**Background**

Installers of small water pumps want constant pressure from a pump that now only switches on and off. They need a wall-mounted variable frequency drive that runs from a single-phase supply. It goes in a dry pump room or a cabinet, and is often fitted by one person.

**Goals**

- Run a 1.5 kW pump from 220 V, 50 Hz: a three-phase motor at 8.5 A or a single-phase motor at 10.5 A.
- Draw no more than 16 A, behind the installer's 20 A breaker. Survive mains of 260 V.
- Run continuously at full load in air at 40 °C.
- Let the user run, stop, jog, reverse, raise, lower and reach two menus from the front, with a lit numeric reading.
- Take mains, motor and earth wires up to 2.5 mm². The installer reaches them without tools, with a pull of at most 30 N.
- Offer at least 18 control connections for wires up to 1 mm², including a pressure sensor and an alarm contact. Control wiring must be safe to touch while the drive runs.
- Fall below 60 V inside within five minutes of switch-off.

**Constraints**

- At most 140 mm wide, 170 mm high and 120 mm deep, over everything that stands out.
- At most 1.5 kg, so that one hand can hold it to the wall.
- Hangs upright on four M4 screws with 8 mm heads, at the corners of a 116 mm square. Many sites already have these.
- IP20: a 12 mm finger reaches nothing live in normal use.
- 20,000 a year. It sells in the lower middle of the market, so cost matters a great deal.
- The maker assembles, solders, wires and tests electronics. Outside firms supply sheet metal, castings, mouldings, machined and turned parts, extrusions, pressings, printed films, circuit boards, springs and cable.

# The design

**What the pump asks of the electronics**

The single-phase motor sets the output: 10.5 A has a peak of 10.5 × √2 = 14.8 A, so I take an 18 A, 600 V inverter module. A 25 A bridge rectifies the mains, for which I allow 14 A.

At 260 V the bus reaches 260 × √2 = 368 V, which calls for 400 V capacitors. Their number follows from ripple current, which I estimate at 12.6 A. Three cans would carry 4.2 A each against a rating of 3.4 A at 60 °C; four carry 3.15 A. Four of 470 µF make 1,880 µF.

**Two decks in the space between the wall screws**

Screw heads 8 mm across on a 116 mm square leave 108 mm for the body. The power board needs about 12,800 mm² and the control board 7,400 mm². Side by side they need 20,200 mm², but 108 × 170 mm is only 18,400 mm². The boards must stack.

A control board over the capacitors is too deep. Sink (49.5), power board top (9.1), sleeved can (43.5), board (1.6) and control terminals (19) add up to 122.7 mm before any gap. So the cans stand in a column on the right, and the control board ends beside them, 27 mm above the power board. Low parts go underneath.

The corner screws of the cover leave 83 mm for terminals at each end. Six power ways (52 mm) and the control block (38 mm) don't fit together there, so mains enters at the top and the motor leaves at the bottom. Eighteen control ways in one row would take 69 mm, and 95 mm with the motor block. A two-tier block of 2 × 10 takes 38 mm.

**Getting 54 W out through the back**

The module loses 40 W and the bridge 14 W, both into the sink; the whole drive loses about 70 W. I first try still air. Fins 51 mm high and 170 mm long would fill the envelope and give about 0.22 m². At 5 W/m²K and a 40 K rise they shed 44 W: not enough, and nothing would move past the capacitors.

A 40 mm fan at the top of a shorter sink helps the natural draught. Ten fins, 40 mm high at 9 mm pitch, taper from 2.6 to 1.3 mm. The gaps are mostly about 7 mm wide, which an extrusion die can hold. Eight 5 mm holes in the base let the fan also draw air through the cover's sixteen vents, past cans and boards.

The sink is 6063-T6, extruded, because one section gives the fins, the wall flanges and the solid lands for the fan screws. Saw, mill, drill and tap do the rest. Its 6 mm base takes every thread from the front. The right-hand land also takes the motor's earth screw in the lower end.

**A power stage that bolts down flat**

Module and bridge must lie flat on the sink while soldered to a board above it. Standoffs 7 mm high on a 0.5 mm polycarbonate sheet put the board 7.5 mm up, which clears the 5.4 mm module by 2.1 mm. The two are soldered in a jig with the sink's holes and the standoffs' height, so that the screws don't strain the pins. Holes of 6.5 mm in the board pass the 5.6 mm screw heads.

**Power terminals under a snap lid**

A three-way block of our own, used at both ends, can be shaped round the lid. Its outer barriers stop 0.7 mm below the lid's arms; at full height they would stand 1.9 mm above the arm tips, in the way when the arms flex in. Tinned brass contacts are clamped between screw and nut with no plastic in the joint. The bodies are glass-filled PBT V0.

Screwed lids would need a tool. These lids have two arms, 1.2 mm thick and 10.9 mm long, whose barbs catch 0.7 mm deep. The strain is 3 × 1.2 × 0.7 / (2 × 10.9²) = 1.1 %, which PC-ABS takes repeatedly if the arm roots, now sharp, get a radius. Each arm pushes with about 4 N. With backs at 55° and a friction of 0.25, a lid needs a pull of about 20 N, but at 0.5 it needs 54 N.

Anyone can pull a lid off, and the barriers alone don't keep a finger out: the outer ones end 0.3 mm below the screw heads. So the cover has a fixed finger guard moulded into each terminal mouth, a 1.2 mm floor with 5.2 mm holes for the screwdriver. It reaches 11.9 mm to each side, because the lid's arms flex in to 12.3 mm from the middle. Tabs at its outer edge leave 4.8 mm of height for each wire, which is about 4 mm thick over its insulation. The screws can still rise 3 mm under the guard to open the clamps.

**A cover from a plain two-part mould**

Folded steel would bring earthed metal close to the cans and need lining. At 20,000 a year a mould pays, so the cover is PC-ABS V0 with mostly 2 mm walls, drafted 2° outside. The vents wrap over the front edges, so the two mould halves form them without slides. Skirts 2.5 mm deep lap over the sink.

**Keys, digits and lamps behind one film**

Loose key caps would be eight more pieces. Instead a 0.254 mm polycarbonate film is formed with eight raised keys. Each stands 0.15 mm above a tall switch with 0.25 mm of travel. A red filter under the film closes the window and the lamp holes.

**What is bought**

Fan, guard, semiconductors, capacitors, switches, display, control terminals, standoffs, grommet and all screws are standard items.

**Order of assembly**

1. Build, solder and test the power stage in its jig.
2. Put grommet, sheet, sensor and standoffs on the sink.
3. Set the stage down on thermal paste. Screw down module and bridge, then the board, then both earth screws.
4. Fit fan and guard.
5. Build the control board into the cover with five screws; add filter, overlay and labels.
6. Plug in the link cable, which is long enough to lay the cover beside the drive. Fit four M4 screws, then the lids.

**Check against the brief**

- Motor output: 14.8 A peak against 18 A; to be tested under load.
- Mains draw of 16 A: designed for 14 A; to be tested.
- 260 V mains: 368 V is within the ratings of capacitors (400 V), module (600 V) and bridge (1,000 V). The small parts on the board are to be tested.
- Continuous running at 40 °C: to be tested. The fan covers only about four of the fin channels, and the module sits mostly to their left, so the base must carry heat across. The 40 K rise is an estimate. The capacitors have only 7 % in hand on ripple, and that up to 60 °C. The heat spread in the base and the air temperature round the cans must be worked out before release; hotter cans need a higher rating.
- Eight commands and a lit reading: met, with eight keys and five digits. The film may add about 4 N to the switch's 2 N, so the feel needs a test.
- Power wires to 2.5 mm²: met, with 4.8 mm of height for 4 mm wires and an M4 screw for the motor's earth. Lid pull of 30 N: not shown, as PC-ABS on itself may reach a friction of 0.5. The backs must go to 45°, which then needs 24 N, to be tested. With a lid off, the finger guards remain. By the drawing, a round 12 mm finger sinks 0.6 mm into a screwdriver hole and stops 3.6 mm above the screw head, or 1.8 mm with a solid 2.5 mm² wire clamped; from the end it stops at the tabs, 2.1 mm short of the contacts. This is to be tried with the jointed test finger, whose tip is slimmer. The user must still isolate and wait before wiring.
- 18 control connections: met, just. There are 20, and the jumper that enables pressure control takes two. Their 2.6 mm entries admit a 1 mm² conductor.
- Control wiring safe to touch: open. The power board needs reinforced insulation between mains and control circuits, which the model doesn't show yet; its creepage and clearance must be worked out. The alarm contact has only basic insulation from its neighbours, so I rate it for 30 V at most, and the print on the control label says so. An alarm on a higher voltage needs a relay outside the drive.
- Below 60 V in five minutes: met by calculation, once the power board gets its divider, which isn't drawn yet. A 66 kΩ divider with capacitors 20 % over takes 66,000 × 0.00226 × ln(368/60) = 270 s, or 284 s with resistors 5 % over.
- Size: met, 126 × 154.4 × 108.5 mm against 140 × 170 × 120 mm, with guard, lower earth screw and raised keys.
- Mass: met, about 1.1 kg against 1.5 kg, of which the sink is 0.66 kg and the cans 0.12 kg.
- Wall screws: met, four open 5 mm slots on the 116 mm square. They open sideways, so the two screws of one side go in last.
- IP20: met with both lids on. Vents are 3.4 mm wide and wire ports under 8 mm. Nothing is sealed against water.
- Cost: not costed; this needs quotes for tools and parts.

design.py (build123d, millimetres) builds the pieces and their assembly, and ends with product, the parts list, where each made piece names the folder of its shop programs. Its other words: bodies: what moves as one, the first standing still; joins: how the copies of a body hold; joints: a tree, each at 0 in the pose drawn; after: joints that move first; holds_by: the pair that keeps a setting, or hand, or load; order: each copy with the way it comes from, and how far; show: about six seconds of the product at work; stands: false if it is held, hung or bolted down; mounted: what a wall, door or bench holds; comes_out: pulls right out; along: threaded on before the wire is fixed; limbs: a latch, tab or flap that bends as part of its piece; yearly: how many are made in a year; spec: the ratings, loads, sizes and flows of such a product; harnesses: wires and cables with their ends, holds and runs, cut to length. Part 1 of 2:

FILE: design.py
"""Variable frequency drive for a small pump: 220 V single-phase in, 1.5 kW out."""
from functools import cache
from math import sqrt, tan, radians

from build123d import *


# Sizes are as seen from the front: x to the right, y up from the middle, z forward from the face of the heat sink.
# Heat sink
WIDTH, HEIGHT, SINK_D, SINK_W = 126, 147, 49.5, 105.6
FLANGE_T, SINK_WALL, BASE_T = 3, 2.8, 6
FIXING, SLOT_W = 116, 5  # open slots for M4 wall screws
FINS, FIN_PITCH, FIN_H, FIN_ROOT, FIN_TIP = 10, 9, 40, 2.6, 1.3
PORTS, PORT_H = [(-7.5, -1.5), (22.5, 31.5)], 7.5  # lands for the fan screws
BAY_Y, BAY_X = 53, (-47, 36)  # the fins are cut back for the fan and its lead
GROMMET_AT, GROMMET_HOLE = (-33, 63.5), 11
EARTH_AT, WASHER_T, LUG_T, EARTH_HEAD = (-11, 65.5), 1, 0.8, 3.1  # M4 earth screw with a ring lug
MOTOR_EARTH, MOTOR_EARTH_THREAD = (27, -HEIGHT / 2, -8), 9  # a second one in the lower end, for the motor cable
BLEEDS, BLEED_D = [(FIN_PITCH * k, 49 - 6.5 * row) for k in (1, 2) for row in range(4)], 5  # the fan draws air through the cover
SENSOR_AT, SENSOR_W, SENSOR_L = (-18, -54), 5.6, 11  # thermistor in a ring lug, beside the module

# Fan, 40 mm frame with holes at 32, and its guard
FAN, FAN_T, FAN_HOLES, FAN_X, FAN_Z, FAN_THREAD = 40, 20, 32, 11.5, -26.3, 10
WIRE, RINGS, EYE_R, GUARD_RISE, GUARD_BEND, GUARD_KNEES = 1.2, (32, 22, 12), 2.2, 2.6, 1.5, (19.3, 16.5)

# Cover
COVER_W, COVER_H, COVER_D, WALL, DRAFT, EDGE_R = 108, 146.5, 58.5, 2, 2, 1
SHOULDER, RAISED_Y = 37, 56.2
SKIRT_T, SKIRT_H = 0.8, 2.5
CORNER, CORNER_R, CORNER_FLOOR, COVER_SCREWS = (41.5, 61.5), 4, 4.5, (95.5, 135)
VENTS, VENT_PITCH, VENT_Y, VENT_W, VENT_X, VENT_FLOOR = 8, 8, -8.8, 3.4, 49.5, 39.5
CAP_ROOM = (3.1, 46, -53.5, 54.8)  # the end walls are thinner beside the capacitors
PANEL, PANEL_Y, PANEL_DEEP = (59, 63), 10.6, 0.4
OVERLAY = (PANEL[0] - 0.6, PANEL[1] - 0.6)
WINDOW, WINDOW_R, WINDOW_Y, FILTER, FILTER_Y, FILM = (41.4, 13.6), 0.6, 27, (46, 22.4), 29.5, 0.254
KEYS = [(x, y) for y in (10.3, -1.7) for x in (-17.4, 0, 17.4)] + [(-13.3, -14.3), (13.3, -14.3)]
KEY, KEY_R, KEY_RISE = (12.3, 8.8), 1.4, 0.6
KEY_GAP, KEY_TRAVEL, WINDOW_PLAY = 0.15, 0.25, 0.6
LAMPS, LAMP_SPOT = [(8.2 * k, 38) for k in range(-2, 3)], 2.2
SPARE_AT, SPARE_D = (38.5, -46), 2.6
SPARE_DEEP, SPARE_FLOOR = 3, 1.2  # blind, as a capacitor stands behind it
NOTCH_X, NOTCH_Y, NOTCH_SILL, NOTCH_STEP, GROOVE_Y = (-39.2, 1.1), -36.6, -53.4, (-40.6, -46.4), -42
LID_X, MOUTH_W, MOUTH_FLOOR, RELIEF = 20.5, 29.4, 17, 1.5  # the lower wire slot is like the upper
POSTS, POST_D, PILOT = [(-44.8, -48), (8.2, -38.4), (0, -14.3), (-30, 46), (16, 46)], 5.8, 2.3
LABEL, LABEL_AT, TOP_LABEL, TOP_LABEL_Z, LABEL_T = (40, 15), (-20.5, -63.6), (30, 13), 10, 0.1

# Lid
LID_W, LID_T, LID_H, LID_GAP, LID_STEP, NAIL = 29, 1.6, 12.5, 0.3, 0.3, (12.6, 1, 3)
END_T, END_TAPER, TOOTH_T, TOOTH_Y = 2, 5, 1.3, 7
ARM_W, ARM_T, ARM_Y, RIB_Y, RIB_W = 7.6, 1.2, 0, (65.6, 67.2), 1.9
BARB, BARB_BACK, BARB_LEAD = 0.8, 55, 2  # it catches 0.7 deep
LID_Z = SHOULDER - LID_H
CATCH_Z = LID_Z + BARB / tan(radians(BARB_BACK))
SHIELD_T, SHIELD_X, SHIELD_HOLE, TAB_W, TAB_Z = 1.2, 11.9, 5.2, 6.2, 22  # finger guards in the cover, with a tab over each wire

# Power terminals, barrier type at 8.5 pitch with M3 clamp screws, for 2.5 mm2 wire or insulated fork lugs
WAYS, WAY_PITCH, TERMINAL_Y, BLOCK_Y = 3, 8.5, 61.5, (-7.3, 6)
BARRIER_T, BARRIER_H, OUTER_H, DECK_Z, DECK_T = 1.2, 7.2, 4.6, 8.1, 3.7
PEGS, PEG_D, PEG_L = [(s * WAY_PITCH / 2, 4.5) for s in (-1, 1)], 2.6, 2.2
NUT_AF, NUT_H, SCREW_HOLE = 5.5, 2.4, 3.2  # ISO 4032 M3
CLAMP_W, CLAMP_T, SPRING_T = 6.8, 0.8, 0.7
STRIP_T, CONTACT_W, CONTACT_END, LEG_Y, BEND_R, PIN_L = 1, 6.8, 3.5, -5.3, 1, 3.2
LEG_STEPS = [(3, 4), (DECK_Z - 0.3, 2)]  # depth under the deck, and width from there on: 4.5 of creepage between legs

# Boards and what is soldered to them
BOARD_T, SHEET_T, STANDOFF_H, STANDOFF_THREAD = 1.6, 0.5, 7, 6
SWITCH_H, SWITCH_BODY = 21, 3.6
POWER_Z, CONTROL_TOP = SHEET_T + STANDOFF_H, COVER_D - PANEL_DEEP + KEY_RISE - KEY_GAP - SWITCH_H
POWER_TOP, CONTROL_Z = POWER_Z + BOARD_T, CONTROL_TOP - BOARD_T
POWER_OUTLINE = [(-50, -59), (-39, -59), (-39, -70), (-26, -70), (-26, -59), (-10, -59), (-10, -70), (39, -70), (39, -59), (50, -59),
                 (50, 59), (39, 59), (39, 70), (-3, 70), (-3, 56.5), (-41, 56.5), (-41, 59), (-50, 59)]
CONTROL_OUTLINE = [(-49, -53), (21.5, -53), (21.5, 52), (-49, 52)]
POWER_SCREWS = [(x, t * y) for x, y in ((-46, 55), (1, 66), (46, 55)) for t in (-1, 1)]  # one on each side of both terminal blocks
ACCESS_D = 6.5
MODULE_AT, MODULE, MODULE_HOLES, MODULE_ROWS = (-9.8, -24), (22, 44.4, 5.4), 39.4, 25.2  # SDIP-25L package
MODULE_SLOT_X = -0.8  # its screw slots lie nearer the signal pins
MODULE_SIGNAL = [(-MODULE_ROWS / 2, 20.85 - s) for s in (0, 2.35, 5.95, 8.3, 10.65, 14.25, 16.6, 20.2, 22.55, 24.9, 28.5, 30.85, 34.45, 36.8, 39.15, 41.5)]
MODULE_POWER = [(MODULE_ROWS / 2, y) for y in (-20.6, -15.9, -11.2, -6.5, 0, 6.5, 11.2, 15.9, 20.6)]
BRIDGE_AT, BRIDGE, BRIDGE_PINS = (17, 13), (30, 20, 4.6), [(x, 14) for x in (12.5, 2.5, -5, -12.5)]  # GBJ package
CAP_D, CAP_H, CAP_PITCH, CAP_PINS, SLEEVE_T, SLEEVE_H = 25, 40, 26.5, [(-5, 0), (5, 0)], 0.4, 43.5
CAPS = [(35.8, 40.4 - CAP_PITCH * k) for k in range(4)]  # they share 12.6 A of ripple, 3.15 A each
SINK_SCREWS = [(MODULE_AT[0] + MODULE_SLOT_X, MODULE_AT[1] + s * MODULE_HOLES / 2) for s in (-1, 1)] + [BRIDGE_AT]
LINK_AT, FAN_PLUG_AT, SENSOR_PLUG_AT, EARTH_PAD = (-42, 18), (-46, 45), (-32.5, -64), (3.5, 59.2)
TERMINAL_PINS = [(WAY_PITCH * k, LEG_Y) for k in (-1, 0, 1)]
DISPLAY, DIGIT, DIGIT_PITCH, DISPLAY_TOP = (39, 13, 7), (4.6, 9.2), 7.7, 19.8
DISPLAY_PINS = [(2.54 * k * s, -5.08 * s) for s in (1, -1) for k in range(-3, 4)]
SWITCH_PINS = [(x, y) for x in (-2.25, 2.25) for y in (-3.25, 3.25)]
LAMP_H, LAMP_PINS = 20, [(-1.27, 0), (1.27, 0)]

# Control terminals, two tiers of ten at 3.81 pitch
IO_AT, IO_PITCH, IO_WAYS, IO_D, IO_UPPER_D, IO_SUNK = (-19.3, -45.5), 3.81, 10, 15, 5.2, 1.4
IO_TIERS = [(4.9, 19, 13), (-5.1, 7, 2.2)]  # y of the screws, height of the tier, height of the wire entry
IO_SEATS = [(IO_PITCH * (k - (IO_WAYS - 1) / 2), y, high - IO_SUNK) for y, high, _ in IO_TIERS for k in range(IO_WAYS)]
IO_PINS = [(x, y) for x, y, _ in IO_SEATS]

UP = (Align.CENTER, Align.CENTER, Align.MIN)
DOWN = (Align.CENTER, Align.CENTER, Align.MAX)
SLOPE = tan(radians(DRAFT))
MIDDLE = HEIGHT / 2 + WASHER_T + EARTH_HEAD


def on(x, y, z, turn=0):
    """A place on the upright drive, from sizes as seen from the front."""
    return Location((0, -SINK_D, MIDDLE), (90, 0, 0)) * Location((x, y, z), (0, 0, turn))


def spot(x, y, z):
    return [x, -SINK_D - z, y + MIDDLE]


def spread(places, pins):
    return [(x + u, y + v) for x, y in places for u, v in pins]


def patch(x0, x1, y0, y1, radius=0):
    """A rectangle by its edges, as a face to add to a sketch."""
    with BuildSketch(mode=Mode.PRIVATE) as sketch:
        with Locations(((x0 + x1) / 2, (y0 + y1) / 2)):
            Rectangle(abs(x1 - x0), abs(y1 - y0))
        if radius:
            fillet(sketch.vertices(), radius)
    return sketch.sketch


def prism(face, z0, z1, taper=0):
    """The face at z0, drawn to z1; it narrows on the way by the taper."""
    with BuildPart(mode=Mode.PRIVATE) as body:
        way = (0, 0, 1 if z1 > z0 else -1)
        extrude(face.moved(Pos(Z=z0)), amount=abs(z1 - z0), dir=way)
        if taper:
            draft(body.faces().filter_by(Axis.Z, reverse=True), Plane((0, 0, z0), z_dir=way), taper)
    return body.part


def leads(pins, d, z0, z1):
    with BuildPart(mode=Mode.PRIVATE) as wires:
        with Locations(*[(x, y, z0) for x, y in pins]):
            Cylinder(d / 2, z1 - z0, align=UP)
    return wires.part


def sink_profile(skim=0):
    """The extruded section, across x and z; skim is the stock on the face."""
    with BuildSketch(mode=Mode.PRIVATE) as profile:
        add(patch(-SINK_W / 2, SINK_W / 2, -SINK_D, skim))
        add(patch(-WIDTH / 2, WIDTH / 2, -SINK_D, FLANGE_T - SINK_D))
        add(patch(SINK_WALL - SINK_W / 2, SINK_W / 2 - SINK_WALL, -SINK_D, -BASE_T), mode=Mode.SUBTRACT)
        fillet(profile.vertices(), 0.4)
        with Locations((0, -BASE_T)), GridLocations(FIN_PITCH, 0, FINS, 1):
            Polygon((FIN_ROOT / 2, 0), (-FIN_ROOT / 2, 0), (-FIN_TIP / 2, -FIN_H), (FIN_TIP / 2, -FIN_H), align=None)
        for x0, x1 in PORTS:
            add(patch(x0, x1, -BASE_T, -BASE_T - PORT_H))
        between = profile.vertices().filter_by_position(Axis.X, -FINS * FIN_PITCH / 2, FINS * FIN_PITCH / 2)
        fillet(between.filter_by_position(Axis.Y, -SINK_D, -BASE_T), 0.6)
    return profile.sketch


FAN_SCREWS = [(FAN_X + s * FAN_HOLES / 2, FAN_Z + FAN_HOLES / 2) for s in (-1, 1)]
COVER_HOLES = [(s * COVER_SCREWS[0] / 2, t * COVER_SCREWS[1] / 2) for s in (-1, 1) for t in (-1, 1)]


def make_heat_sink():
    with BuildPart() as sink:
        with BuildSketch(Plane.XZ):
            add(sink_profile())
        extrude(amount=HEIGHT / 2, both=True)
        add(prism(patch(*BAY_X, BAY_Y, HEIGHT), -SINK_D, -BASE_T), mode=Mode.SUBTRACT)
        with BuildSketch(Plane.XY.offset(-SINK_D)):
            with GridLocations(WIDTH, FIXING, 2, 2):
                SlotCenterToCenter(WIDTH - FIXING, SLOT_W)
        extrude(amount=FLANGE_T, mode=Mode.SUBTRACT)
        for places, d in ((COVER_HOLES + [EARTH_AT], 4), (POWER_SCREWS + SINK_SCREWS + [SENSOR_AT], 3),
                          ([GROMMET_AT], GROMMET_HOLE), (BLEEDS, BLEED_D)):
            add(leads(places, d, -BASE_T - 0.4, 0), mode=Mode.SUBTRACT)
        with Locations(*[Plane((x, BAY_Y, z), z_dir=(0, 1, 0)) for x, z in FAN_SCREWS]):
            Hole(3 / 2, FAN_THREAD)
            Hole(2.5 / 2, FAN_THREAD + 1.5)
        with Locations(Plane(MOTOR_EARTH, z_dir=(0, -1, 0))):
            Hole(4 / 2, MOTOR_EARTH_THREAD)
            Hole(3.3 / 2, MOTOR_EARTH_THREAD + 2)
    return sink.part


def cover_form(inset):
    """The stepped body with its four screw recesses: the outside at 0, the room inside at one wall."""
    with BuildPart(mode=Mode.PRIVATE) as form:
        add(prism(patch(inset - COVER_W / 2, COVER_W / 2 - inset, inset - COVER_H / 2, COVER_H / 2 - inset), 0, COVER_D - inset, DRAFT))
        for t in (-1, 1):
            add(prism(patch(-WIDTH, WIDTH, t * (RAISED_Y - inset), t * HEIGHT), SHOULDER - inset, COVER_D, -DRAFT), mode=Mode.SUBTRACT)
            for s in (-1, 1):
                recess = patch(s * (CORNER[0] - inset), s * WIDTH, t * (CORNER[1] - inset), t * HEIGHT, CORNER_R + inset)
                add(prism(recess, SHOULDER, 0 if inset else CORNER_FLOOR, DRAFT), mode=Mode.SUBTRACT)
        if not inset:
            fillet([e for e in form.edges() if e.center().Z > 0], EDGE_R)
        relief = patch(LID_X - MOUTH_W / 2 - inset, LID_X + MOUTH_W / 2 + inset, -HEIGHT, RELIEF + inset - RAISED_Y)
        add(prism(relief, SHOULDER - inset, COVER_D, -DRAFT), mode=Mode.SUBTRACT)
    return form.part


def vent_lean():
    """Behind the vents the wall leans 3 degrees, so that the halves of the mould shut off on it."""
    reach = VENTS * VENT_PITCH / 2 + abs(VENT_Y)
    return prism(patch(VENT_X, WIDTH, -reach, reach), COVER_D, CATCH_Z, 3)


@cache
def cover_outside():
    """The cover before it is hollowed, with every opening that is sunk from the front."""
    floor = COVER_D - PANEL_DEEP
    left, right = LID_X - MOUTH_W / 2, LID_X + MOUTH_W / 2
    with BuildPart(mode=Mode.PRIVATE) as outside:
        add(cover_form(0))
        # Panel recess, filter seat, window, an opening under the whole of each key, lamp holes and the spare hole
        with Locations((0, PANEL_Y, COVER_D)):
            Box(*PANEL, PANEL_DEEP, align=DOWN, mode=Mode.SUBTRACT)
        with Locations((0, FILTER_Y, floor)):
            Box(FILTER[0] + 0.4, FILTER[1] + 0.4, FILM, align=DOWN, mode=Mode.SUBTRACT)
        with BuildSketch(Plane.XY.offset(COVER_D)):
            with Locations((0, WINDOW_Y)):
                Rectangle(WINDOW[0] + 2 * WINDOW_PLAY, WINDOW[1] + 2 * WINDOW_PLAY)
            with Locations(*KEYS):
                RectangleRounded(*KEY, KEY_R)
            with Locations(*LAMPS):
                Circle(3.6 / 2)
        extrude(amount=-WALL, mode=Mode.SUBTRACT)
        with Locations((*SPARE_AT, COVER_D)):
            Cone(SPARE_D / 2 - 0.05, SPARE_D / 2, SPARE_DEEP, align=DOWN, mode=Mode.SUBTRACT)
            CounterSinkHole(SPARE_D / 2, SPARE_D / 2 + 0.4, 0.5, 90)
        with Locations(*[(x, y, 0) for x, y in COVER_HOLES]):
            Cone(4.5 / 2, 4.7 / 2, CORNER_FLOOR, align=UP, mode=Mode.SUBTRACT)
        # Vents wrap the front edges
        with BuildPart(mode=Mode.PRIVATE) as vent:
            add(prism(patch(VENT_X, WIDTH / 2, -VENT_W / 2, VENT_W / 2), COVER_D, VENT_FLOOR, 1))
            add(vent_lean(), mode=Mode.INTERSECT)
        with Locations((0, VENT_Y)), GridLocations(0, VENT_PITCH, 1, VENTS), PolarLocations(0, 2):
            add(vent.part, mode=Mode.SUBTRACT)
        # Notch for the control terminals
        add(prism(patch(*NOTCH_X, -HEIGHT / 2, NOTCH_Y), COVER_D, SHOULDER, 1), mode=Mode.SUBTRACT)
        add(prism(patch(NOTCH_STEP[0], NOTCH_X[0] + 1, -HEIGHT / 2, NOTCH_STEP[1]), COVER_D, SHOULDER, 1), mode=Mode.SUBTRACT)
        add(prism(patch(NOTCH_X[0] - 0.8, NOTCH_X[1] + 0.8, GROOVE_Y - 1.3, GROOVE_Y + 1.3), COVER_D, COVER_D - 6, 1), mode=Mode.SUBTRACT)
        # Mouths of the power terminals: a ledge under the lid, two ribs that locate it, and the wire slot
        for t in (-1, 1):
            add(prism(patch(left, right, t * RAISED_Y, t * HEIGHT), SHOULDER + EDGE_R, SHOULDER - LID_T, 0.5), mode=Mode.SUBTRACT)
            for y0, y1 in ((RAISED_Y + 1, RIB_Y[0]), (RIB_Y[1], HEIGHT)):
                add(prism(patch(left, right, t * y0, t * y1), SHOULDER + EDGE_R, LID_Z, 0.5), mode=Mode.SUBTRACT)
            add(prism(patch(left + RIB_W, right - RIB_W, t * (RIB_Y[0] - 1), t * HEIGHT), SHOULDER, MOUTH_FLOOR, 2), mode=Mode.SUBTRACT)
    return outside.part


def finger_guard():
    """A floor in the mouth of the power terminals, with holes for the screwdriver and room on both sides for the lid's arms."""
    with BuildPart(mode=Mode.PRIVATE) as guard:
        for half, start in ((SHIELD_X, RAISED_Y + 0.5), (MOUTH_W / 2, RIB_Y[0])):
            add(prism(patch(-half, half, start, RIB_Y[1]), CATCH_Z, CATCH_Z + SHIELD_T))
        with GridLocations(WAY_PITCH, 0, WAYS, 1):
            add(prism(patch(-TAB_W / 2, TAB_W / 2, RIB_Y[0] + 0.1, RIB_Y[1] - 0.1), CATCH_Z + SHIELD_T / 2, TAB_Z, 0.5))
        with Locations((0, TERMINAL_Y, CATCH_Z + SHIELD_T)), GridLocations(WAY_PITCH, 0, WAYS, 1):
            Hole(SHIELD_HOLE / 2, SHIELD_T)
    return guard.part


def make_cover():
    guard = finger_guard()
    with BuildPart(mode=Mode.PRIVATE) as room:
        add(cover_form(WALL))
        with PolarLocations(0, 2):
            add(vent_lean(), mode=Mode.SUBTRACT)
        add(prism(patch(*CAP_ROOM), SHOULDER - WALL, COVER_D - WALL, DRAFT))
        # Walls round the control terminals, which end just over the control board, and round the lids
        for left, top in ((NOTCH_X[0], NOTCH_Y + 1.2), (NOTCH_STEP[0], NOTCH_STEP[1] + WALL)):
            add(prism(patch(left - WALL, NOTCH_X[1] + WALL, -HEIGHT, top), CONTROL_TOP + 0.5, COVER_D, -1), mode=Mode.SUBTRACT)
        add(prism(patch(NOTCH_STEP[0] - WALL, NOTCH_X[1] + WALL, -HEIGHT, NOTCH_SILL), SHOULDER - WALL, COVER_D, -1), mode=Mode.SUBTRACT)
        for t in (-1, 1):
            pocket = patch(LID_X - MOUTH_W / 2 - 1.4, LID_X + MOUTH_W / 2 + 1.4, t * (RAISED_Y - 0.8), t * HEIGHT)
            add(prism(pocket, CATCH_Z, SHOULDER - WALL, -1), mode=Mode.SUBTRACT)
        with Locations((*SPARE_AT, COVER_D)):
            Cone(SPARE_D / 2 + SPARE_FLOOR, SPARE_D / 2 + SPARE_FLOOR + 0.1, SPARE_DEEP + SPARE_FLOOR, align=DOWN, mode=Mode.SUBTRACT)
        # Posts for the control board
        post_h = COVER_D - WALL - CONTROL_TOP
        with Locations(*[(x, y, CONTROL_TOP) for x, y in POSTS]):
            Cone(POST_D / 2, POST_D / 2 + 0.2, post_h, align=UP, mode=Mode.SUBTRACT)
            Cone(PILOT / 2 + 0.05, PILOT / 2 - 0.1, post_h - 0.5, align=UP)
    with BuildPart() as cover:
        add(cover_outside())
        add(room.part, mode=Mode.SUBTRACT)
        # Skirts lap over the walls of the heat sink
        with GridLocations(COVER_W - SKIRT_T, 0, 2, 1):
            Box(SKIRT_T, COVER_H - 2 * EDGE_R, SKIRT_H, align=DOWN)
        with Locations((LID_X, 0)), PolarLocations(0, 2):
            add(guard)
    return cover.part


LID_Y = (RAISED_Y + LID_GAP - SLOPE * LID_H - TERMINAL_Y, COVER_H / 2 - SLOPE * LID_Z - TERMINAL_Y)


def lid_outside():
    """The plate is a step wider beyond the arms."""
    with BuildPart(mode=Mode.PRIVATE) as outside:
        for half, start in ((LID_W / 2, LID_Y[0]), (LID_W / 2 + LID_STEP, ARM_Y + ARM_W / 2)):
            part = prism(patch(-half, half, start, LID_Y[1]), 0, LID_H, DRAFT)
            add(part.fillet(0.6, part.edges().group_by(Axis.Z)[-1]))
    return outside.part


def make_lid():
    """A plate with an end wall, two teeth that part the wire slot into three ports, and two arms whose barbs catch under the cover's walls."""
    under, rim = LID_H - LID_T, LID_Y[1]
    side = LID_W / 2 + LID_STEP - SLOPE * under
    with BuildPart() as lid:
        add(lid_outside())
        with BuildSketch():
            add(patch(-LID_W, LID_W, LID_Y[0] - 2, rim - END_T))
            for s in (-1, 1):
                add(patch(s * (LID_W / 2 - ARM_T), s * LID_W, ARM_Y - ARM_W / 2, ARM_Y + ARM_W / 2 - SLOPE * LID_H), mode=Mode.SUBTRACT)
        extrude(amount=under, taper=DRAFT, mode=Mode.SUBTRACT)
        # The end wall narrows, so that it can't wedge in the mouth, and has a nail notch in its middle
        with BuildSketch(Plane.XZ.offset(-rim)):
            Polygon((side, under), (side - under * tan(radians(END_TAPER)), 0), (LID_W, 0), (LID_W, under), align=None)
            mirror(about=Plane.YZ)
        extrude(amount=2 * END_T, mode=Mode.SUBTRACT)
        add(prism(patch(-NAIL[0] / 2, NAIL[0] / 2, rim - NAIL[1], rim + 1), 0, NAIL[2], 1), mode=Mode.SUBTRACT)
        with GridLocations(WAY_PITCH, 0, WAYS - 1, 1):
            add(prism(patch(-TOOTH_T / 2, TOOTH_T / 2, TOOTH_Y, rim - NAIL[1]), under, MOUTH_FLOOR + 0.5 - LID_Z, 0.5))
        with BuildSketch(Plane.XZ.offset(ARM_W / 2 - ARM_Y)):
            with Locations((LID_W / 2, 0)):
                Polygon((-ARM_T, 0), (-ARM_T, -BARB_LEAD), (-0.3, -BARB_LEAD), (BARB, 0), (-0.1, (BARB + 0.1) / tan(radians(BARB_BACK))), (-0.1, 0), align=None)
            mirror(about=Plane.YZ)
        extrude(amount=SLOPE * LID_H - ARM_W)
    return lid.part


def overlay_skin(z):
    """All that lies under the embossed overlay's back (z = 0) or front (z = FILM)."""
    grow = (z - FILM) * tan(radians(45 / 2))
    with BuildPart(mode=Mode.PRIVATE) as skin:
        with Locations((0, PANEL_Y, z)):
            Box(*OVERLAY, 2, align=DOWN)
        with BuildSketch(Plane.XY.offset(z)):
            with Locations(*KEYS):
                RectangleRounded(KEY[0] + 2 * grow, KEY[1] + 2 * grow, KEY_R + grow)
        extrude(amount=KEY_RISE, taper=45)
    return skin.part


def make_overlay():  # window and lamp spots are cut out and sealed by the filter, instead of being left unprinted
    with BuildPart() as overlay:
        add(overlay_skin(FILM))
        add(overlay_skin(0), mode=Mode.SUBTRACT)
        with BuildSketch():
            with Locations((0, WINDOW_Y)):
                RectangleRounded(*WINDOW, WINDOW_R)
            with Locations(*LAMPS):
                Circle(LAMP_SPOT / 2)
        extrude(amount=FILM, mode=Mode.SUBTRACT)
    return overlay.part


def film(size, thickness, radius):
    with BuildPart() as piece:
        with BuildSketch():
            RectangleRounded(*size, radius)
        extrude(amount=thickness)
    return piece.part


def make_display_filter():
    return film(FILTER, FILM, 1)


def make_control_label():
    return film(LABEL, LABEL_T, 1.5)


def make_mains_label():
    return film(TOP_LABEL, LABEL_T, 0.5)


def make_insulating_sheet():
    with BuildPart() as sheet:
        with BuildSketch() as outline:
            Polygon(*POWER_OUTLINE, align=None)
            for at, size in ((MODULE_AT, MODULE), (BRIDGE_AT, BRIDGE)):
                with Locations(at):
                    Rectangle(size[0] + 1, size[1] + 1, mode=Mode.SUBTRACT)
            (x, y), (left, top), (right, low) = SENSOR_AT, BLEEDS[0], BLEEDS[-1]
            add(patch(x - 4, x + 4, y + 4, y - SENSOR_L), mode=Mode.SUBTRACT)
            add(patch(left - BLEED_D / 2, right + BLEED_D / 2, low - BLEED_D / 2, top + BLEED_D / 2), mode=Mode.SUBTRACT)
            fillet(outline.vertices(), 1)
            with Locations(*POWER_SCREWS):
                Circle(3.4 / 2, mode=Mode.SUBTRACT)
        extrude(amount=SHEET_T)
    return sheet.part


def board(outline, holes):
    with BuildPart() as piece:
        with BuildSketch() as shape:
            Polygon(*outline, align=None)
            fillet(shape.vertices(), 1)
            for places, d in holes:
                with Locations(*places):
                    Circle(d / 2, mode=Mode.SUBTRACT)
        extrude(amount=BOARD_T)
    return piece.part


MAINS_PINS = spread([(LID_X, TERMINAL_Y)], TERMINAL_PINS)
MOTOR_PINS = [(x, -y) for x, y in MAINS_PINS]
PEG_HOLES = [(x, t * y) for x, y in spread([(LID_X, TERMINAL_Y)], PEGS) for t in (-1, 1)]
DRILLS = {"terminal": 2.6, "signal": 0.9, "module": 1.4, "bridge": 1.4, "cap": 2, "switch": 1.1, "lamp": 0.9, "display": 0.9, "io": 1.2}


def make_power_board():
    return board(POWER_OUTLINE, [
        (POWER_SCREWS, 3.4), (SINK_SCREWS, ACCESS_D), ([EARTH_PAD], 3), (PEG_HOLES, PEG_D), (MAINS_PINS + MOTOR_PINS, DRILLS["terminal"]),
        (spread([MODULE_AT], MODULE_SIGNAL), DRILLS["signal"]), (spread([MODULE_AT], MODULE_POWER), DRILLS["module"]),
        (spread([BRIDGE_AT], BRIDGE_PINS), DRILLS["bridge"]), (spread(CAPS, CAP_PINS), DRILLS["cap"])])


def make_control_board():
    return board(CONTROL_OUTLINE, [
        (POSTS, 3.2), (spread(KEYS, SWITCH_PINS), DRILLS["switch"]), (spread(LAMPS, LAMP_PINS), DRILLS["lamp"]),
        (spread([(0, WINDOW_Y)], DISPLAY_PINS), DRILLS["display"]), (spread([IO_AT], IO_PINS), DRILLS["io"])])


def nut_pockets():
    with BuildPart(mode=Mode.PRIVATE) as pockets:
        with BuildSketch(Plane.XY.offset(DECK_Z)):
            with GridLocations(WAY_PITCH, 0, WAYS, 1):
                RegularPolygon(NUT_AF / 2 + 0.1, 6, major_radius=False, rotation=90)
        extrude(amount=-NUT_H - 0.2)
    return pockets.part


def make_terminal_body():
    half = (WAYS * WAY_PITCH + BARRIER_T) / 2
    with BuildPart() as body:
        with BuildSketch(mode=Mode.PRIVATE) as comb:
            with Locations((0, sum(BLOCK_Y) / 2)), GridLocations(WAY_PITCH, 0, WAYS + 1, 1):
                Rectangle(BARRIER_T, BLOCK_Y[1] - BLOCK_Y[0])
            add(patch(-half, half, BLOCK_Y[0], BLOCK_Y[0] + BARRIER_T))
        with BuildSketch(mode=Mode.PRIVATE) as cells:
            add(comb.sketch)
            add(patch(-half, half, BLOCK_Y[1] - BARRIER_T, BLOCK_Y[1]))
        add(prism(comb.sketch, DECK_Z, DECK_Z + BARRIER_H, 0.6))
        # The outer barriers stay under the lid's arms
        with GridLocations(2 * half, 0, 2, 1):
            add(prism(patch(-2, 2, -half, half), DECK_Z + BARRIER_H, DECK_Z + OUTER_H, 1), mode=Mode.SUBTRACT)
        add(prism(cells.sketch, DECK_Z, 0, 0.6))
        # Two pegs in the board take the screwdriver's torque and the cable's pull
        with Locations(*[(x, y, -PEG_L) for x, y in PEGS]):
            Cone(PEG_D / 2 - 0.15, PEG_D / 2, DECK_Z + PEG_L - 1, align=UP)
        add(prism(patch(0.5 - half, half - 0.5, LEG_Y + STRIP_T / 2 + BEND_R, BLOCK_Y[1] - 0.5), DECK_Z, DECK_Z - DECK_T, 0.6))
        add(nut_pockets(), mode=Mode.SUBTRACT)
        with Locations((0, 0, DECK_Z)), GridLocations(WAY_PITCH, 0, WAYS, 1):
            Hole(SCREW_HOLE / 2 + 0.2, DECK_T)
    return body.part


def make_terminal_contact():
    inner = LEG_Y + STRIP_T / 2
    with BuildPart() as contact:
        with BuildSketch(Plane.YZ) as side:
            Polygon((CONTACT_END, 0), (CONTACT_END, STRIP_T), (inner - STRIP_T, STRIP_T), (inner - STRIP_T, -DECK_Z - PIN_L),
                    (inner, -DECK_Z - PIN_L), (inner, 0), align=None)
            fillet(side.vertices().sort_by_distance((inner, 0))[0], BEND_R)
            fillet(side.vertices().sort_by_distance((inner - STRIP_T, STRIP_T))[0], BEND_R + STRIP_T)
        extrude(amount=CONTACT_W / 2, both=True)
        for depth, width in LEG_STEPS:
            with Locations((0, LEG_Y, -depth)), GridLocations(CONTACT_W + width, 0, 2, 1):
                Box(CONTACT_W, 2 * STRIP_T, DECK_Z + PIN_L, align=DOWN, mode=Mode.SUBTRACT)
        Hole(SCREW_HOLE / 2)
    return contact.part


# Bought parts
def make_guard():
    """Three rings, welded under two wires that each form a V between two eyes."""
    eye, (foot, knee) = FAN_HOLES / sqrt(2), GUARD_KNEES
    half = [Vector(u, -EYE_R, WIRE / 2 + z).rotate(Axis.Z, 45) for u, z in ((eye, 0), (foot, 0), (knee, GUARD_RISE), (EYE_R, GUARD_RISE))]
    with BuildPart(mode=Mode.PRIVATE) as wire:
        with BuildLine() as path:
            FilletPolyline(*half, *[Vector(p.X, -p.Y, p.Z) for p in half[-2::-1]], radius=GUARD_BEND)
            for s in (-1, 1):
                CenterArc((FAN_HOLES / 2, s * FAN_HOLES / 2, WIRE / 2), EYE_R, -45 * s, 270 * s)
        with BuildSketch(Plane(path.wire() @ 0, z_dir=path.wire() % 0)):
            Circle(WIRE / 2)
        sweep()
    with BuildPart() as guard:
        with PolarLocations(0, 2):
            add(wire.part)
        with Locations((0, 0, GUARD_RISE - WIRE / 2 + 0.25)):
            for d in RINGS:
                Torus(d / 2, WIRE / 2)
    return guard.part


def make_fan_frame():
    with BuildPart() as frame:
        with BuildSketch():
            RectangleRounded(FAN, FAN, 3)
            Circle(FAN / 2 - 1, mode=Mode.SUBTRACT)
            with GridLocations(FAN_HOLES, FAN_HOLES, 2, 2):
                Circle(3.4 / 2, mode=Mode.SUBTRACT)
        extrude(amount=FAN_T)
        with BuildSketch(Plane.XY.offset(FAN_T)):
            Circle(10)
            with PolarLocations(14.3, 4):
                Rectangle(10, 2)
        extrude(amount=-2)
        with Locations((0, 0, FAN_T)):
            Cylinder(4, FAN_T - 5, align=DOWN)
    return frame.part


def make_fan_rotor():
    with BuildPart() as rotor:
        with Locations((0, 0, 2)):
            Cylinder(10, FAN_T - 5, align=UP)
        with Locations((0, 0, FAN_T / 2 - 0.5)), PolarLocations(13.5, 7):
            Box(10, 0.9, 14, rotation=(35, 0, 0))
        Cylinder(FAN / 2 - 1.6, FAN_T, align=UP, mode=Mode.INTERSECT)
        with Locations((0, 0, FAN_T)):
            Hole(4.05, FAN_T - 4.95)
    return rotor.part


def make_module():
    with BuildPart() as module:
        Box(*MODULE, align=UP)
        with BuildSketch():
            with Locations((MODULE_SLOT_X, 0)), GridLocations(0, MODULE_HOLES + 4, 1, 2):
                SlotCenterToCenter(4, 3.3, rotation=90)
        extrude(amount=MODULE[2], mode=Mode.SUBTRACT)
        for pins, d in ((MODULE_SIGNAL, 0.6), (MODULE_POWER, 1.1)):
            add(leads(pins, d, 3, POWER_TOP + 1))
            with Locations(*[(x * (1 - 1 / MODULE_ROWS), y, 3) for x, y in pins]):
                Box(2.4, d + 0.2, 0.6)
    return module.part


def make_bridge():
    with BuildPart() as bridge:
        Box(*BRIDGE, align=UP)
        Hole(3.3 / 2)
        add(leads(BRIDGE_PINS, 1.1, 3, POWER_TOP + 1))
        with Locations(*[(x, y - 1.8, 3) for x, y in BRIDGE_PINS]):
            Box(1.3, 5, 0.7)
    return bridge.part


def make_capacitor():
    with BuildPart() as can:
        Cylinder(CAP_D / 2, CAP_H, align=UP)
        fillet(can.edges().filter_by(GeomType.CIRCLE), 1)
        add(leads(CAP_PINS, 1.6, -3.5, 0))  # clipped, to stand 1 clear of the bridge
    return can.part


def make_sensor():
    with BuildPart() as sensor:
        Cylinder(SENSOR_W / 2, LUG_T, align=UP)
        add(prism(patch(-1.6, 1.6, 0, -SENSOR_L), 0, LUG_T))
        with BuildSketch(Plane.XZ.offset(SENSOR_L)):
            with Locations((0, SENSOR_W / 3)):
                Circle(SENSOR_W / 3 - 0.1)
        extrude(amount=-6)
        Hole(SCREW_HOLE / 2)
    return sensor.part


def make_display():
    w, h = DIGIT
    bars = [(0, y, w - 1, 0.7) for y in (-h / 2, 0, h / 2)] + [(x, y, 0.7, h / 2 - 1) for x in (-w / 2, w / 2) for y in (-h / 4, h / 4)]
    with BuildPart() as display:
        with Locations((0, 0, DISPLAY_TOP)):
            Box(*DISPLAY, align=DOWN)
        with GridLocations(0, 10.16, 1, 2):
            Box(7 * 2.54, 2.5, DISPLAY_TOP - DISPLAY[2], align=UP)
        add(leads(DISPLAY_PINS, 0.6, -3, 0))
        with BuildSketch(Plane.XY.offset(DISPLAY_TOP)):
            with GridLocations(DIGIT_PITCH, 0, 5, 1):
                for x, y, a, b in bars:
                    corners = [(x + s * a / 2, y + t * b / 2) for s, t in ((-1, -1), (1, -1), (1, 1), (-1, 1))]
                    Polygon(*[(u + 0.1 * v, v) for u, v in corners], align=None)
                with Locations((w / 2 + 0.8, -h / 2)):
                    Circle(0.45)
        extrude(amount=-0.3, mode=Mode.SUBTRACT)
    return display.part


def make_lamp():
    with BuildPart() as lamp:
        Cylinder(1.5, LAMP_H, align=UP)
        fillet(lamp.edges().sort_by(Axis.Z)[-1], 1.4)
        Cylinder(2.2, LAMP_H - 4.4, align=UP)
        add(leads(LAMP_PINS, 0.6, -3, 0))
    return lamp.part


def make_switch():
    with BuildPart() as switch:
        Box(6, 7.3, SWITCH_BODY, align=UP)
        with Locations((0, 0, SWITCH_BODY)):
            Hole(1.8, 2 + KEY_TRAVEL)
        add(leads(SWITCH_PINS, 0.8, -3.3, 0))
    return switch.part


def make_plunger():
    with BuildPart() as plunger:
        with Locations((0, 0, SWITCH_H)):
            Cylinder(1.75, SWITCH_H - SWITCH_BODY + 2, align=DOWN)
    return plunger.part


def make_io_block():
    with BuildPart() as block:
        for (y, high, entry), deep in zip(IO_TIERS, (IO_UPPER_D, IO_D)):
            with Locations((0, IO_D / 2 - deep / 2)):
                Box(IO_WAYS * IO_PITCH, deep, high, align=UP)
            with GridLocations(IO_PITCH, 0, IO_WAYS, 1):
                with Locations((0, y, high)):
                    CounterBoreHole(1, 1.5, IO_SUNK, 4)
                with Locations((0, IO_D / 2 - deep + 2, entry)):
                    Box(2.6, 4, 2.6, mode=Mode.SUBTRACT)
        add(leads(IO_PINS, 0.9, -3.3, 0))
    return block.part


def make_io_screw():
    with BuildPart() as screw:
        Cylinder(1.4, 1.3, align=UP)
        fillet(screw.edges().sort_by(Axis.Z)[-1], 0.4)
        Cylinder(1, 2, align=DOWN)
        with Locations((0, 0, 1.3)):
            Box(3, 0.5, 0.6, align=DOWN, mode=Mode.SUBTRACT)
    return screw.part


def make_screw(d, length, head_d, head_h, socket=0):
    """A pan head with a cross recess, or a button head with a hexagon socket."""
    with BuildPart() as screw:
        with BuildSketch(Plane.XZ):
            with BuildLine():
                rim, crown = (head_d / 2, head_h * (0.15 if socket else 0.42)), (head_d * (0.2 if socket else 0.28), head_h)
                Polyline(crown, (0, head_h), (0, -length), (d / 2 - 0.35, -length), (d / 2, 0.35 - length), (d / 2, 0), (head_d / 2, 0), rim)
                RadiusArc(rim, crown, -head_d / 2)
            make_face()
        revolve(axis=Axis.Z)
        with BuildSketch(Plane.XY.offset(head_h)):
            if socket:
                RegularPolygon(socket / 2, 6, major_radius=False)
            else:
                Rectangle(d, d / 4)
                Rectangle(d / 4, d)
        extrude(amount=-0.6 * head_h, mode=Mode.SUBTRACT)
    return screw.part


def make_nut():
    with BuildPart() as nut:
        with BuildSketch():
            RegularPolygon(NUT_AF / 2, 6, major_radius=False)
        extrude(amount=NUT_H)
        Hole(3 / 2)
    return nut.part


def make_standoff():
    with BuildPart() as standoff:
        with BuildSketch():
            RegularPolygon(5 / 2, 6, major_radius=False)
        extrude(amount=STANDOFF_H)
        Cylinder(3 / 2, STANDOFF_THREAD, align=DOWN)
        with Locations((0, 0, STANDOFF_H)):
            Hole(3 / 2, STANDOFF_H - 1.5)
    return standoff.part


def make_clamp_plate():
    with BuildPart() as plate:
        add(prism(patch(-CLAMP_W / 2, CLAMP_W / 2, -CLAMP_W / 2, CLAMP_W / 2, 0.5), 0, CLAMP_T))
        Hole(SCREW_HOLE / 2)
    return plate.part


def make_tube(outside, bore, length):
    with BuildPart() as tube:
        Cylinder(outside / 2, length, align=UP)
        Hole(bore / 2)
    return tube.part


def make_grommet():
    with BuildPart() as grommet:
        Cylinder(GROMMET_HOLE / 2, BASE_T, align=DOWN)
        with Locations((0, 0, 0.75), (0, 0, -BASE_T - 0.75)):
            Cylinder(GROMMET_HOLE / 2 + 1.2, 1.5)
        Hole(4)
    return grommet.part

fan_at = on(FAN_X, BAY_Y, FAN_Z) * Rot(-90, 0, 0)
motor_earth_at = on(*MOTOR_EARTH) * Rot(90, 0, 0)
ENDS = [(TERMINAL_Y, 0), (-TERMINAL_Y, 180)]
contact_at = [on(LID_X, y, POWER_TOP + DECK_Z, turn) * Pos(x, 0) for y, turn in ENDS for x, _ in TERMINAL_PINS]

if __name__ == "__main__":
    lid, terminal_body, contact, nut, clamp_plate = make_lid(), make_terminal_body(), make_terminal_contact(), make_nut(), make_clamp_plate()
    capacitor, lamp, switch, plunger, io_screw = make_capacitor(), make_lamp(), make_switch(), make_plunger(), make_io_screw()
    standoff, sleeve = make_standoff(), make_tube(CAP_D + 2 * SLEEVE_T, CAP_D, SLEEVE_H)
    spring_washer, toothed_washer = make_tube(5.6, 3.1, SPRING_T), make_tube(8, 4.3, WASHER_T)
    cover_screw, earth_screw, post_screw = make_screw(4, 10, 7.6, 2.2, 2.5), make_screw(4, 8, 8, EARTH_HEAD), make_screw(2.9, 9.5, 5.5, 2.4)
    board_screw, terminal_screw, module_screw, fan_screw = (make_screw(3, length, 5.6, 2.4) for length in (6, 8, 10, 30))
    assembly = Compound(children=[
        on(0, 0, 0) * make_heat_sink(),  # Heat sink-1
        on(0, 0, 0) * make_cover(),  # Cover-1
        *[on(x, y, CORNER_FLOOR) * cover_screw for x, y in COVER_HOLES],  # Cover screw
        *[on(LID_X, y, LID_Z, turn) * lid for y, turn in ENDS],  # Terminal lid
        on(0, 0, COVER_D - PANEL_DEEP) * make_overlay(),  # Overlay-1
        on(0, FILTER_Y, COVER_D - PANEL_DEEP - FILM) * make_display_filter(),  # Display filter-1
        on(*LABEL_AT, SHOULDER) * make_control_label(),  # Control label-1
        on(LID_X + 1, COVER_H / 2 - SLOPE * TOP_LABEL_Z, TOP_LABEL_Z) * Rot(DRAFT - 90, 0, 0) * make_mains_label(),  # Mains label-1
        fan_at * make_fan_frame(),  # Fan-1
        fan_at * make_fan_rotor(),  # Fan rotor-1
        fan_at * Pos(Z=FAN_T) * make_guard(),  # Fan guard-1
        *[on(x, BAY_Y + FAN_T + WIRE, z) * Rot(-90, 0, 0) * fan_screw for x, z in FAN_SCREWS],  # Fan screw
        on(*GROMMET_AT, 0) * make_grommet(),  # Grommet-1
        on(0, 0, 0) * make_insulating_sheet(),  # Insulating sheet-1
        on(*SENSOR_AT, 0) * make_sensor(),  # Heat sensor-1
        on(*SENSOR_AT, LUG_T) * board_screw,  # Sensor screw-1
        *[on(x, y, SHEET_T) * standoff for x, y in POWER_SCREWS],  # Standoff
        on(0, 0, POWER_Z) * make_power_board(),  # Power board-1
        *[on(x, y, POWER_TOP) * board_screw for x, y in POWER_SCREWS],  # Board screw
        on(*MODULE_AT, 0) * make_module(),  # Inverter module-1
        on(*BRIDGE_AT, 0) * make_bridge(),  # Rectifier bridge-1
        *[on(x, y, z) * module_screw for (x, y), z in zip(SINK_SCREWS, (MODULE[2], MODULE[2], BRIDGE[2]))],  # Module screw
        *[on(x, y, POWER_TOP) * capacitor for x, y in CAPS],  # Bus capacitor
        *[on(x, y, POWER_TOP) * sleeve for x, y in CAPS],  # Capacitor sleeve
        *[on(LID_X, y, POWER_TOP, turn) * terminal_body for y, turn in ENDS],  # Terminal body
        *[place * Pos(Z=-NUT_H) * Rot(Z=90) * nut for place in contact_at],  # Terminal nut
        *[place * contact for place in contact_at],  # Terminal contact
        *[place * Pos(Z=STRIP_T) * clamp_plate for place in contact_at],  # Clamp plate
        *[place * Pos(Z=STRIP_T + CLAMP_T) * spring_washer for place in contact_at],  # Spring washer
        *[place * Pos(Z=STRIP_T + CLAMP_T + SPRING_T) * terminal_screw for place in contact_at],  # Terminal screw
        on(*EARTH_AT, 0) * toothed_washer,  # Toothed washer-1
        on(*EARTH_AT, WASHER_T + LUG_T) * earth_screw,  # Earth screw-1
        motor_earth_at * toothed_washer,  # Toothed washer-2
        motor_earth_at * Pos(Z=WASHER_T) * earth_screw,  # Earth screw-2
        on(0, 0, CONTROL_Z) * make_control_board(),  # Control board-1
        *[on(x, y, CONTROL_Z) * Rot(180, 0, 0) * post_screw for x, y in POSTS],  # Post screw
        on(0, WINDOW_Y, CONTROL_TOP) * make_display(),  # Display-1
        *[on(x, y, CONTROL_TOP) * lamp for x, y in LAMPS],  # Lamp
        *[on(x, y, CONTROL_TOP) * switch for x, y in KEYS],  # Key switch
        *[on(x, y, CONTROL_TOP) * plunger for x, y in KEYS],  # Key plunger
        on(*IO_AT, CONTROL_TOP) * make_io_block(),  # Control terminal block-1
        *[on(*IO_AT, CONTROL_TOP) * Pos(seat) * Rot(Z=45) * io_screw for seat in IO_SEATS],  # Control terminal screw
    ])


def copies(name, count):
    return [f"{name}-{k + 1}" for k in range(count)]


def put(names, way, travel):
    return {"put": names, "from": way, "travel": travel}


def made(folder, material, finish, **more):
    return {"folder": folder, "material": material, "finish": finish, **more}


def bought(name, material, finish, grams, **more):
    return {"bought": name, "material": material, "finish": finish, "grams": grams, **more}


def thread(male, d, pitch, length, x, y, z):
    return {"male": male, "d": d, "pitch": pitch, "from": [x, y, z], "to": [x, y, z - length]}


def io_entry(way, out=0):
    """The wire entry of a terminal of the upper tier, or a point so far below it."""
    return spot(IO_AT[0] + IO_PINS[way][0], IO_AT[1] + IO_D / 2 - IO_UPPER_D - out, CONTROL_TOP + IO_TIERS[0][2])


FRONT, BACK, TOP, BOTTOM, LEFT = [0, -1, 0], [0, 1, 0], [0, 0, 1], [0, 0, -1], [-1, 0, 0]
BEIGE = "#cfd0b6 plastic"
FAN_UNIT, SWITCH_UNIT = "axial fan 40x40x20 12 V 1.2 W", "tactile switch 6x6x21, 0.25 mm travel, 2 N"
IO_UNIT = "two-tier screw terminal block 2x10, 3.81 pitch"
KEY_NAMES = ["direction", "up", "program", "jog", "down", "function", "stop", "run"]
CANS, SLEEVES = copies("Bus capacitor", len(CAPS)), copies("Capacitor sleeve", len(CAPS))
CONTACTS, LIDS = copies("Terminal contact", 2 * WAYS), ["mains lid", "motor lid"]
CATCHES, CATCH_BEND = [f"{name} catch {k}" for name in LIDS for k in (1, 2)], 4.3
LINK_NETS = ["+12V", "GND", "SEND", "REPLY", "FAN"]

product = {
    "name": "Pump variable frequency drive, 220 V 1.5 kW",
    "yearly": 20000,
    "pieces": {
        "Heat sink": made("heat_sink", "aluminium 6063-T6", "aluminium"),
        "Cover": made("cover", "PC-ABS V0", BEIGE),
        "Terminal lid": made("terminal_lid", "PC-ABS V0", BEIGE),
        "Overlay": made("overlay", "PC", "#b4bebd plastic", flexible=True),
        "Display filter": made("display_filter", "PC", "clear red"),
        "Control label": made("control_label", "PET", "white plastic"),  # its print limits the alarm contact to 30 V
        "Mains label": made("mains_label", "PET", "#20242c plastic"),
        "Insulating sheet": made("insulating_sheet", "PC V0", "black plastic"),
        "Power board": made("power_board", "FR4", "green plastic"),
        "Control board": made("control_board", "FR4", "green plastic"),
        "Terminal body": made("terminal_body", "PBT-GF30 V0", "black plastic"),  # trapped between the board and its soldered contacts
        "Terminal contact": made("terminal_contact", "brass C260", "tin"),
        "Fan": bought(FAN_UNIT, "PBT-GF30", "black plastic", 20),
        "Fan rotor": bought(FAN_UNIT, "PBT-GF30", "black plastic", 8),
        "Fan guard": bought("wire fan guard 40 mm, holes at 32", "steel", "chrome", 3),
        "Heat sensor": bought("NTC thermistor 10k in an M3 ring lug, insulated for 2.7 kV", "copper", "tin", 0.5),
        "Inverter module": bought("IGBT power module SDIP-25L 600 V 18 A, 40 W loss, on thermal paste", "epoxy", "black plastic", 13),
        "Rectifier bridge": bought("bridge rectifier GBJ2510 1000 V 25 A, 14 W loss, on thermal paste", "epoxy", "black plastic", 7),
        "Bus capacitor": bought("snap-in electrolytic capacitor 470 uF 400 V 25x40, 105 C, ripple 3.4 A at 60 C", "aluminium", "#1b2a52 plastic", 30),
        # Insulates the live can from the vents and the control board, and leaves its relief end open
        "Capacitor sleeve": bought("heat-shrink sleeve 30/15, 600 V, wall 0.4", "PVC", "black plastic", 1.8),
        "Display": bought("five-digit seven-segment LED display, red, on risers", "epoxy", "#c8301e plastic", 6),
        "Lamp": bought("LED 3 mm red on a 16 mm spacer", "epoxy", "#8a7f80 plastic", 0.3),
        "Key switch": bought(SWITCH_UNIT, "PA6", "black plastic", 0.3),
        "Key plunger": bought(SWITCH_UNIT, "PA6", "black plastic", 0.2),
        "Control terminal block": bought(IO_UNIT, "PA6", "#4fae55 plastic", 14, threads=[thread(False, 2, 0.4, 2, *seat) for seat in IO_SEATS]),
        "Control terminal screw": bought(IO_UNIT, "steel", "zinc steel", 0.1, threads=[thread(True, 2, 0.4, 2, 0, 0, 0)]),
        "Grommet": bought("rubber grommet, bore 8, for an 11 mm hole in a 6 mm plate", "rubber", "black rubber", 0.6),
        "Standoff": bought("hexagon standoff M3x7, male-female", "brass", "nickel", 1.2,
                           threads=[thread(True, 3, 0.5, STANDOFF_THREAD, 0, 0, 0), thread(False, 3, 0.5, STANDOFF_H - 1.5, 0, 0, STANDOFF_H)]),
        "Clamp plate": bought("square wire clamp washer M3, 6.8x6.8x0.8", "steel", "zinc steel", 0.25),
        "Spring washer": bought("spring lock washer M3, 5.6x3.1x0.7", "spring steel", "zinc steel", 0.1),
        "Toothed washer": bought("toothed lock washer DIN 6798 M4", "spring steel", "zinc steel", 0.2),
        "Cover screw": {"bought": "ISO7380 M4x10", "finish": "nickel"},
        "Earth screw": {"bought": "ISO7045 M4x8"},
        "Fan screw": {"bought": "ISO7045 M3x30", "finish": "nickel"},
        "Board screw": {"bought": "ISO7045 M3x6"},
        "Sensor screw": {"bought": "ISO7045 M3x6"},
        "Module screw": {"bought": "ISO7045 M3x10"},
        "Terminal screw": {"bought": "ISO7045 M3x8"},
        "Terminal nut": {"bought": "ISO4032 M3"},
        "Post screw": {"bought": "TAPPING 2.9x9.5"},
    },
    "bodies": {"frame": ["Heat sink-1"], "rotor": ["Fan rotor-1"],
               **{name: [copy] for name, copy in zip(LIDS, copies("Terminal lid", 2))},
               **{f"{name} key": [copy] for name, copy in zip(KEY_NAMES, copies("Key plunger", 8))}},
    "joins": [
        *[[copy, "Cover-1", "glue"] for copy in ("Overlay-1", "Control label-1", "Mains label-1")],
        ["Display filter-1", "Overlay-1", "glue"],
        *[[copy, "Power board-1", "solder"] for copy in ["Inverter module-1", "Rectifier bridge-1", *CANS, *CONTACTS]],
        *[[copy, "Power board-1", "glue"] for copy in CANS],  # a bead of silicone
        *[[sleeve, can, "press"] for sleeve, can in zip(SLEEVES, CANS)],  # shrunk on
        *[[copy, "Control board-1", "solder"] for copy in ["Display-1", "Control terminal block-1", *copies("Lamp", 5), *copies("Key switch", 8)]],
    ],
    "joints": [
        {"name": "fan", "type": "hinge", "on": "frame", "moves": "rotor", "at": spot(FAN_X, BAY_Y, FAN_Z), "axis": TOP},
        *[{"name": name, "type": "slide", "on": "frame", "moves": name, "at": spot(LID_X, y, SHOULDER), "axis": FRONT, "range": [0, 25],
           "comes_out": True, "after": {f"{name} catch {k}": CATCH_BEND for k in (1, 2)}, "holds_by": [copy, "Cover-1"]}
          for name, copy, (y, _) in zip(LIDS, copies("Terminal lid", 2), ENDS)],
        *[{"name": name, "type": "slide", "on": "frame", "moves": f"{name} key", "at": spot(x, y, CONTROL_TOP), "axis": BACK, "range": [0, KEY_TRAVEL],
           "holds_by": [f"Key plunger-{k + 1}", f"Key switch-{k + 1}"]} for k, (name, (x, y)) in enumerate(zip(KEY_NAMES, KEYS))],
    ],
    "limbs": [{"name": f"{name} catch {k}", "of": copy, "range": [0, CATCH_BEND], "axis": [0, 0, s * t],
               "at": spot(LID_X + s * t * (LID_W / 2 - ARM_T + 0.2), t * (TERMINAL_Y + ARM_Y), SHOULDER - LID_T),
               "box": [[min(s * 10, s * 16), ARM_Y - ARM_W / 2 - 0.5, -BARB_LEAD - 0.5], [max(s * 10, s * 16), ARM_Y + ARM_W / 2 + 0.5, LID_H - LID_T - 0.1]]}
              for name, copy, t in zip(LIDS, copies("Terminal lid", 2), (1, -1)) for k, s in ((1, -1), (2, 1))],
    "order": [
        {"put": ["Heat sink-1"]},
        put(["Grommet-1", "Insulating sheet-1", "Toothed washer-1", "Heat sensor-1"], FRONT, 12),
        put(copies("Standoff", len(POWER_SCREWS)) + ["Sensor screw-1"], FRONT, 15),
        {"group": "power stage", "steps": [
            {"put": ["Power board-1"]},
            {"group": "cans", "steps": [{"put": CANS}, put(SLEEVES, FRONT, 50)]},
            put(["@cans"], FRONT, 10),
            put(copies("Terminal body", 2), FRONT, 10),
            put(copies("Terminal nut", 6), FRONT, 26),
            put(CONTACTS, FRONT, 30),
            *[put(copies(name, 6), FRONT, 35) for name in ("Clamp plate", "Spring washer", "Terminal screw")],
            # Soldered in a jig that has the sink's holes and the standoffs' height; the stage is tested before it is fitted
            put(["Inverter module-1", "Rectifier bridge-1"], BACK, 12)]},
        put(["@power stage"], FRONT, 25),
        put(copies("Module screw", 3), FRONT, 40),  # through the access holes in the board
        put(copies("Board screw", len(POWER_SCREWS)), FRONT, 60),
        put(["Earth screw-1"], FRONT, 20),
        put(["Toothed washer-2"], BOTTOM, 5),
        put(["Earth screw-2"], BOTTOM, 15),
        put(["Fan-1", "Fan rotor-1"], TOP, 25),
        put(["Fan guard-1"], TOP, 35),
        put(copies("Fan screw", 2), TOP, 65),
        {"group": "controls", "steps": [
            {"put": ["Control board-1"]},
            put(["Display-1", *copies("Lamp", 5)], FRONT, 10),
            put(copies("Key switch", 8) + copies("Key plunger", 8), FRONT, 10),
            put(["Control terminal block-1", *copies("Control terminal screw", 20)], FRONT, 10)]},
        {"group": "front", "steps": [
            {"put": ["Cover-1"]},
            put(["@controls"], BACK, 65),
            put(copies("Post screw", 5), BACK, 45),
            put(["Display filter-1", "Control label-1"], FRONT, 25),
            put(["Overlay-1"], FRONT, 35),
            put(["Mains label-1"], TOP, 10)]},
        put(["@front"], FRONT, 65),
        put(copies("Cover screw", 4), FRONT, 50),
        put(copies("Terminal lid", 2), FRONT, 35),
    ],
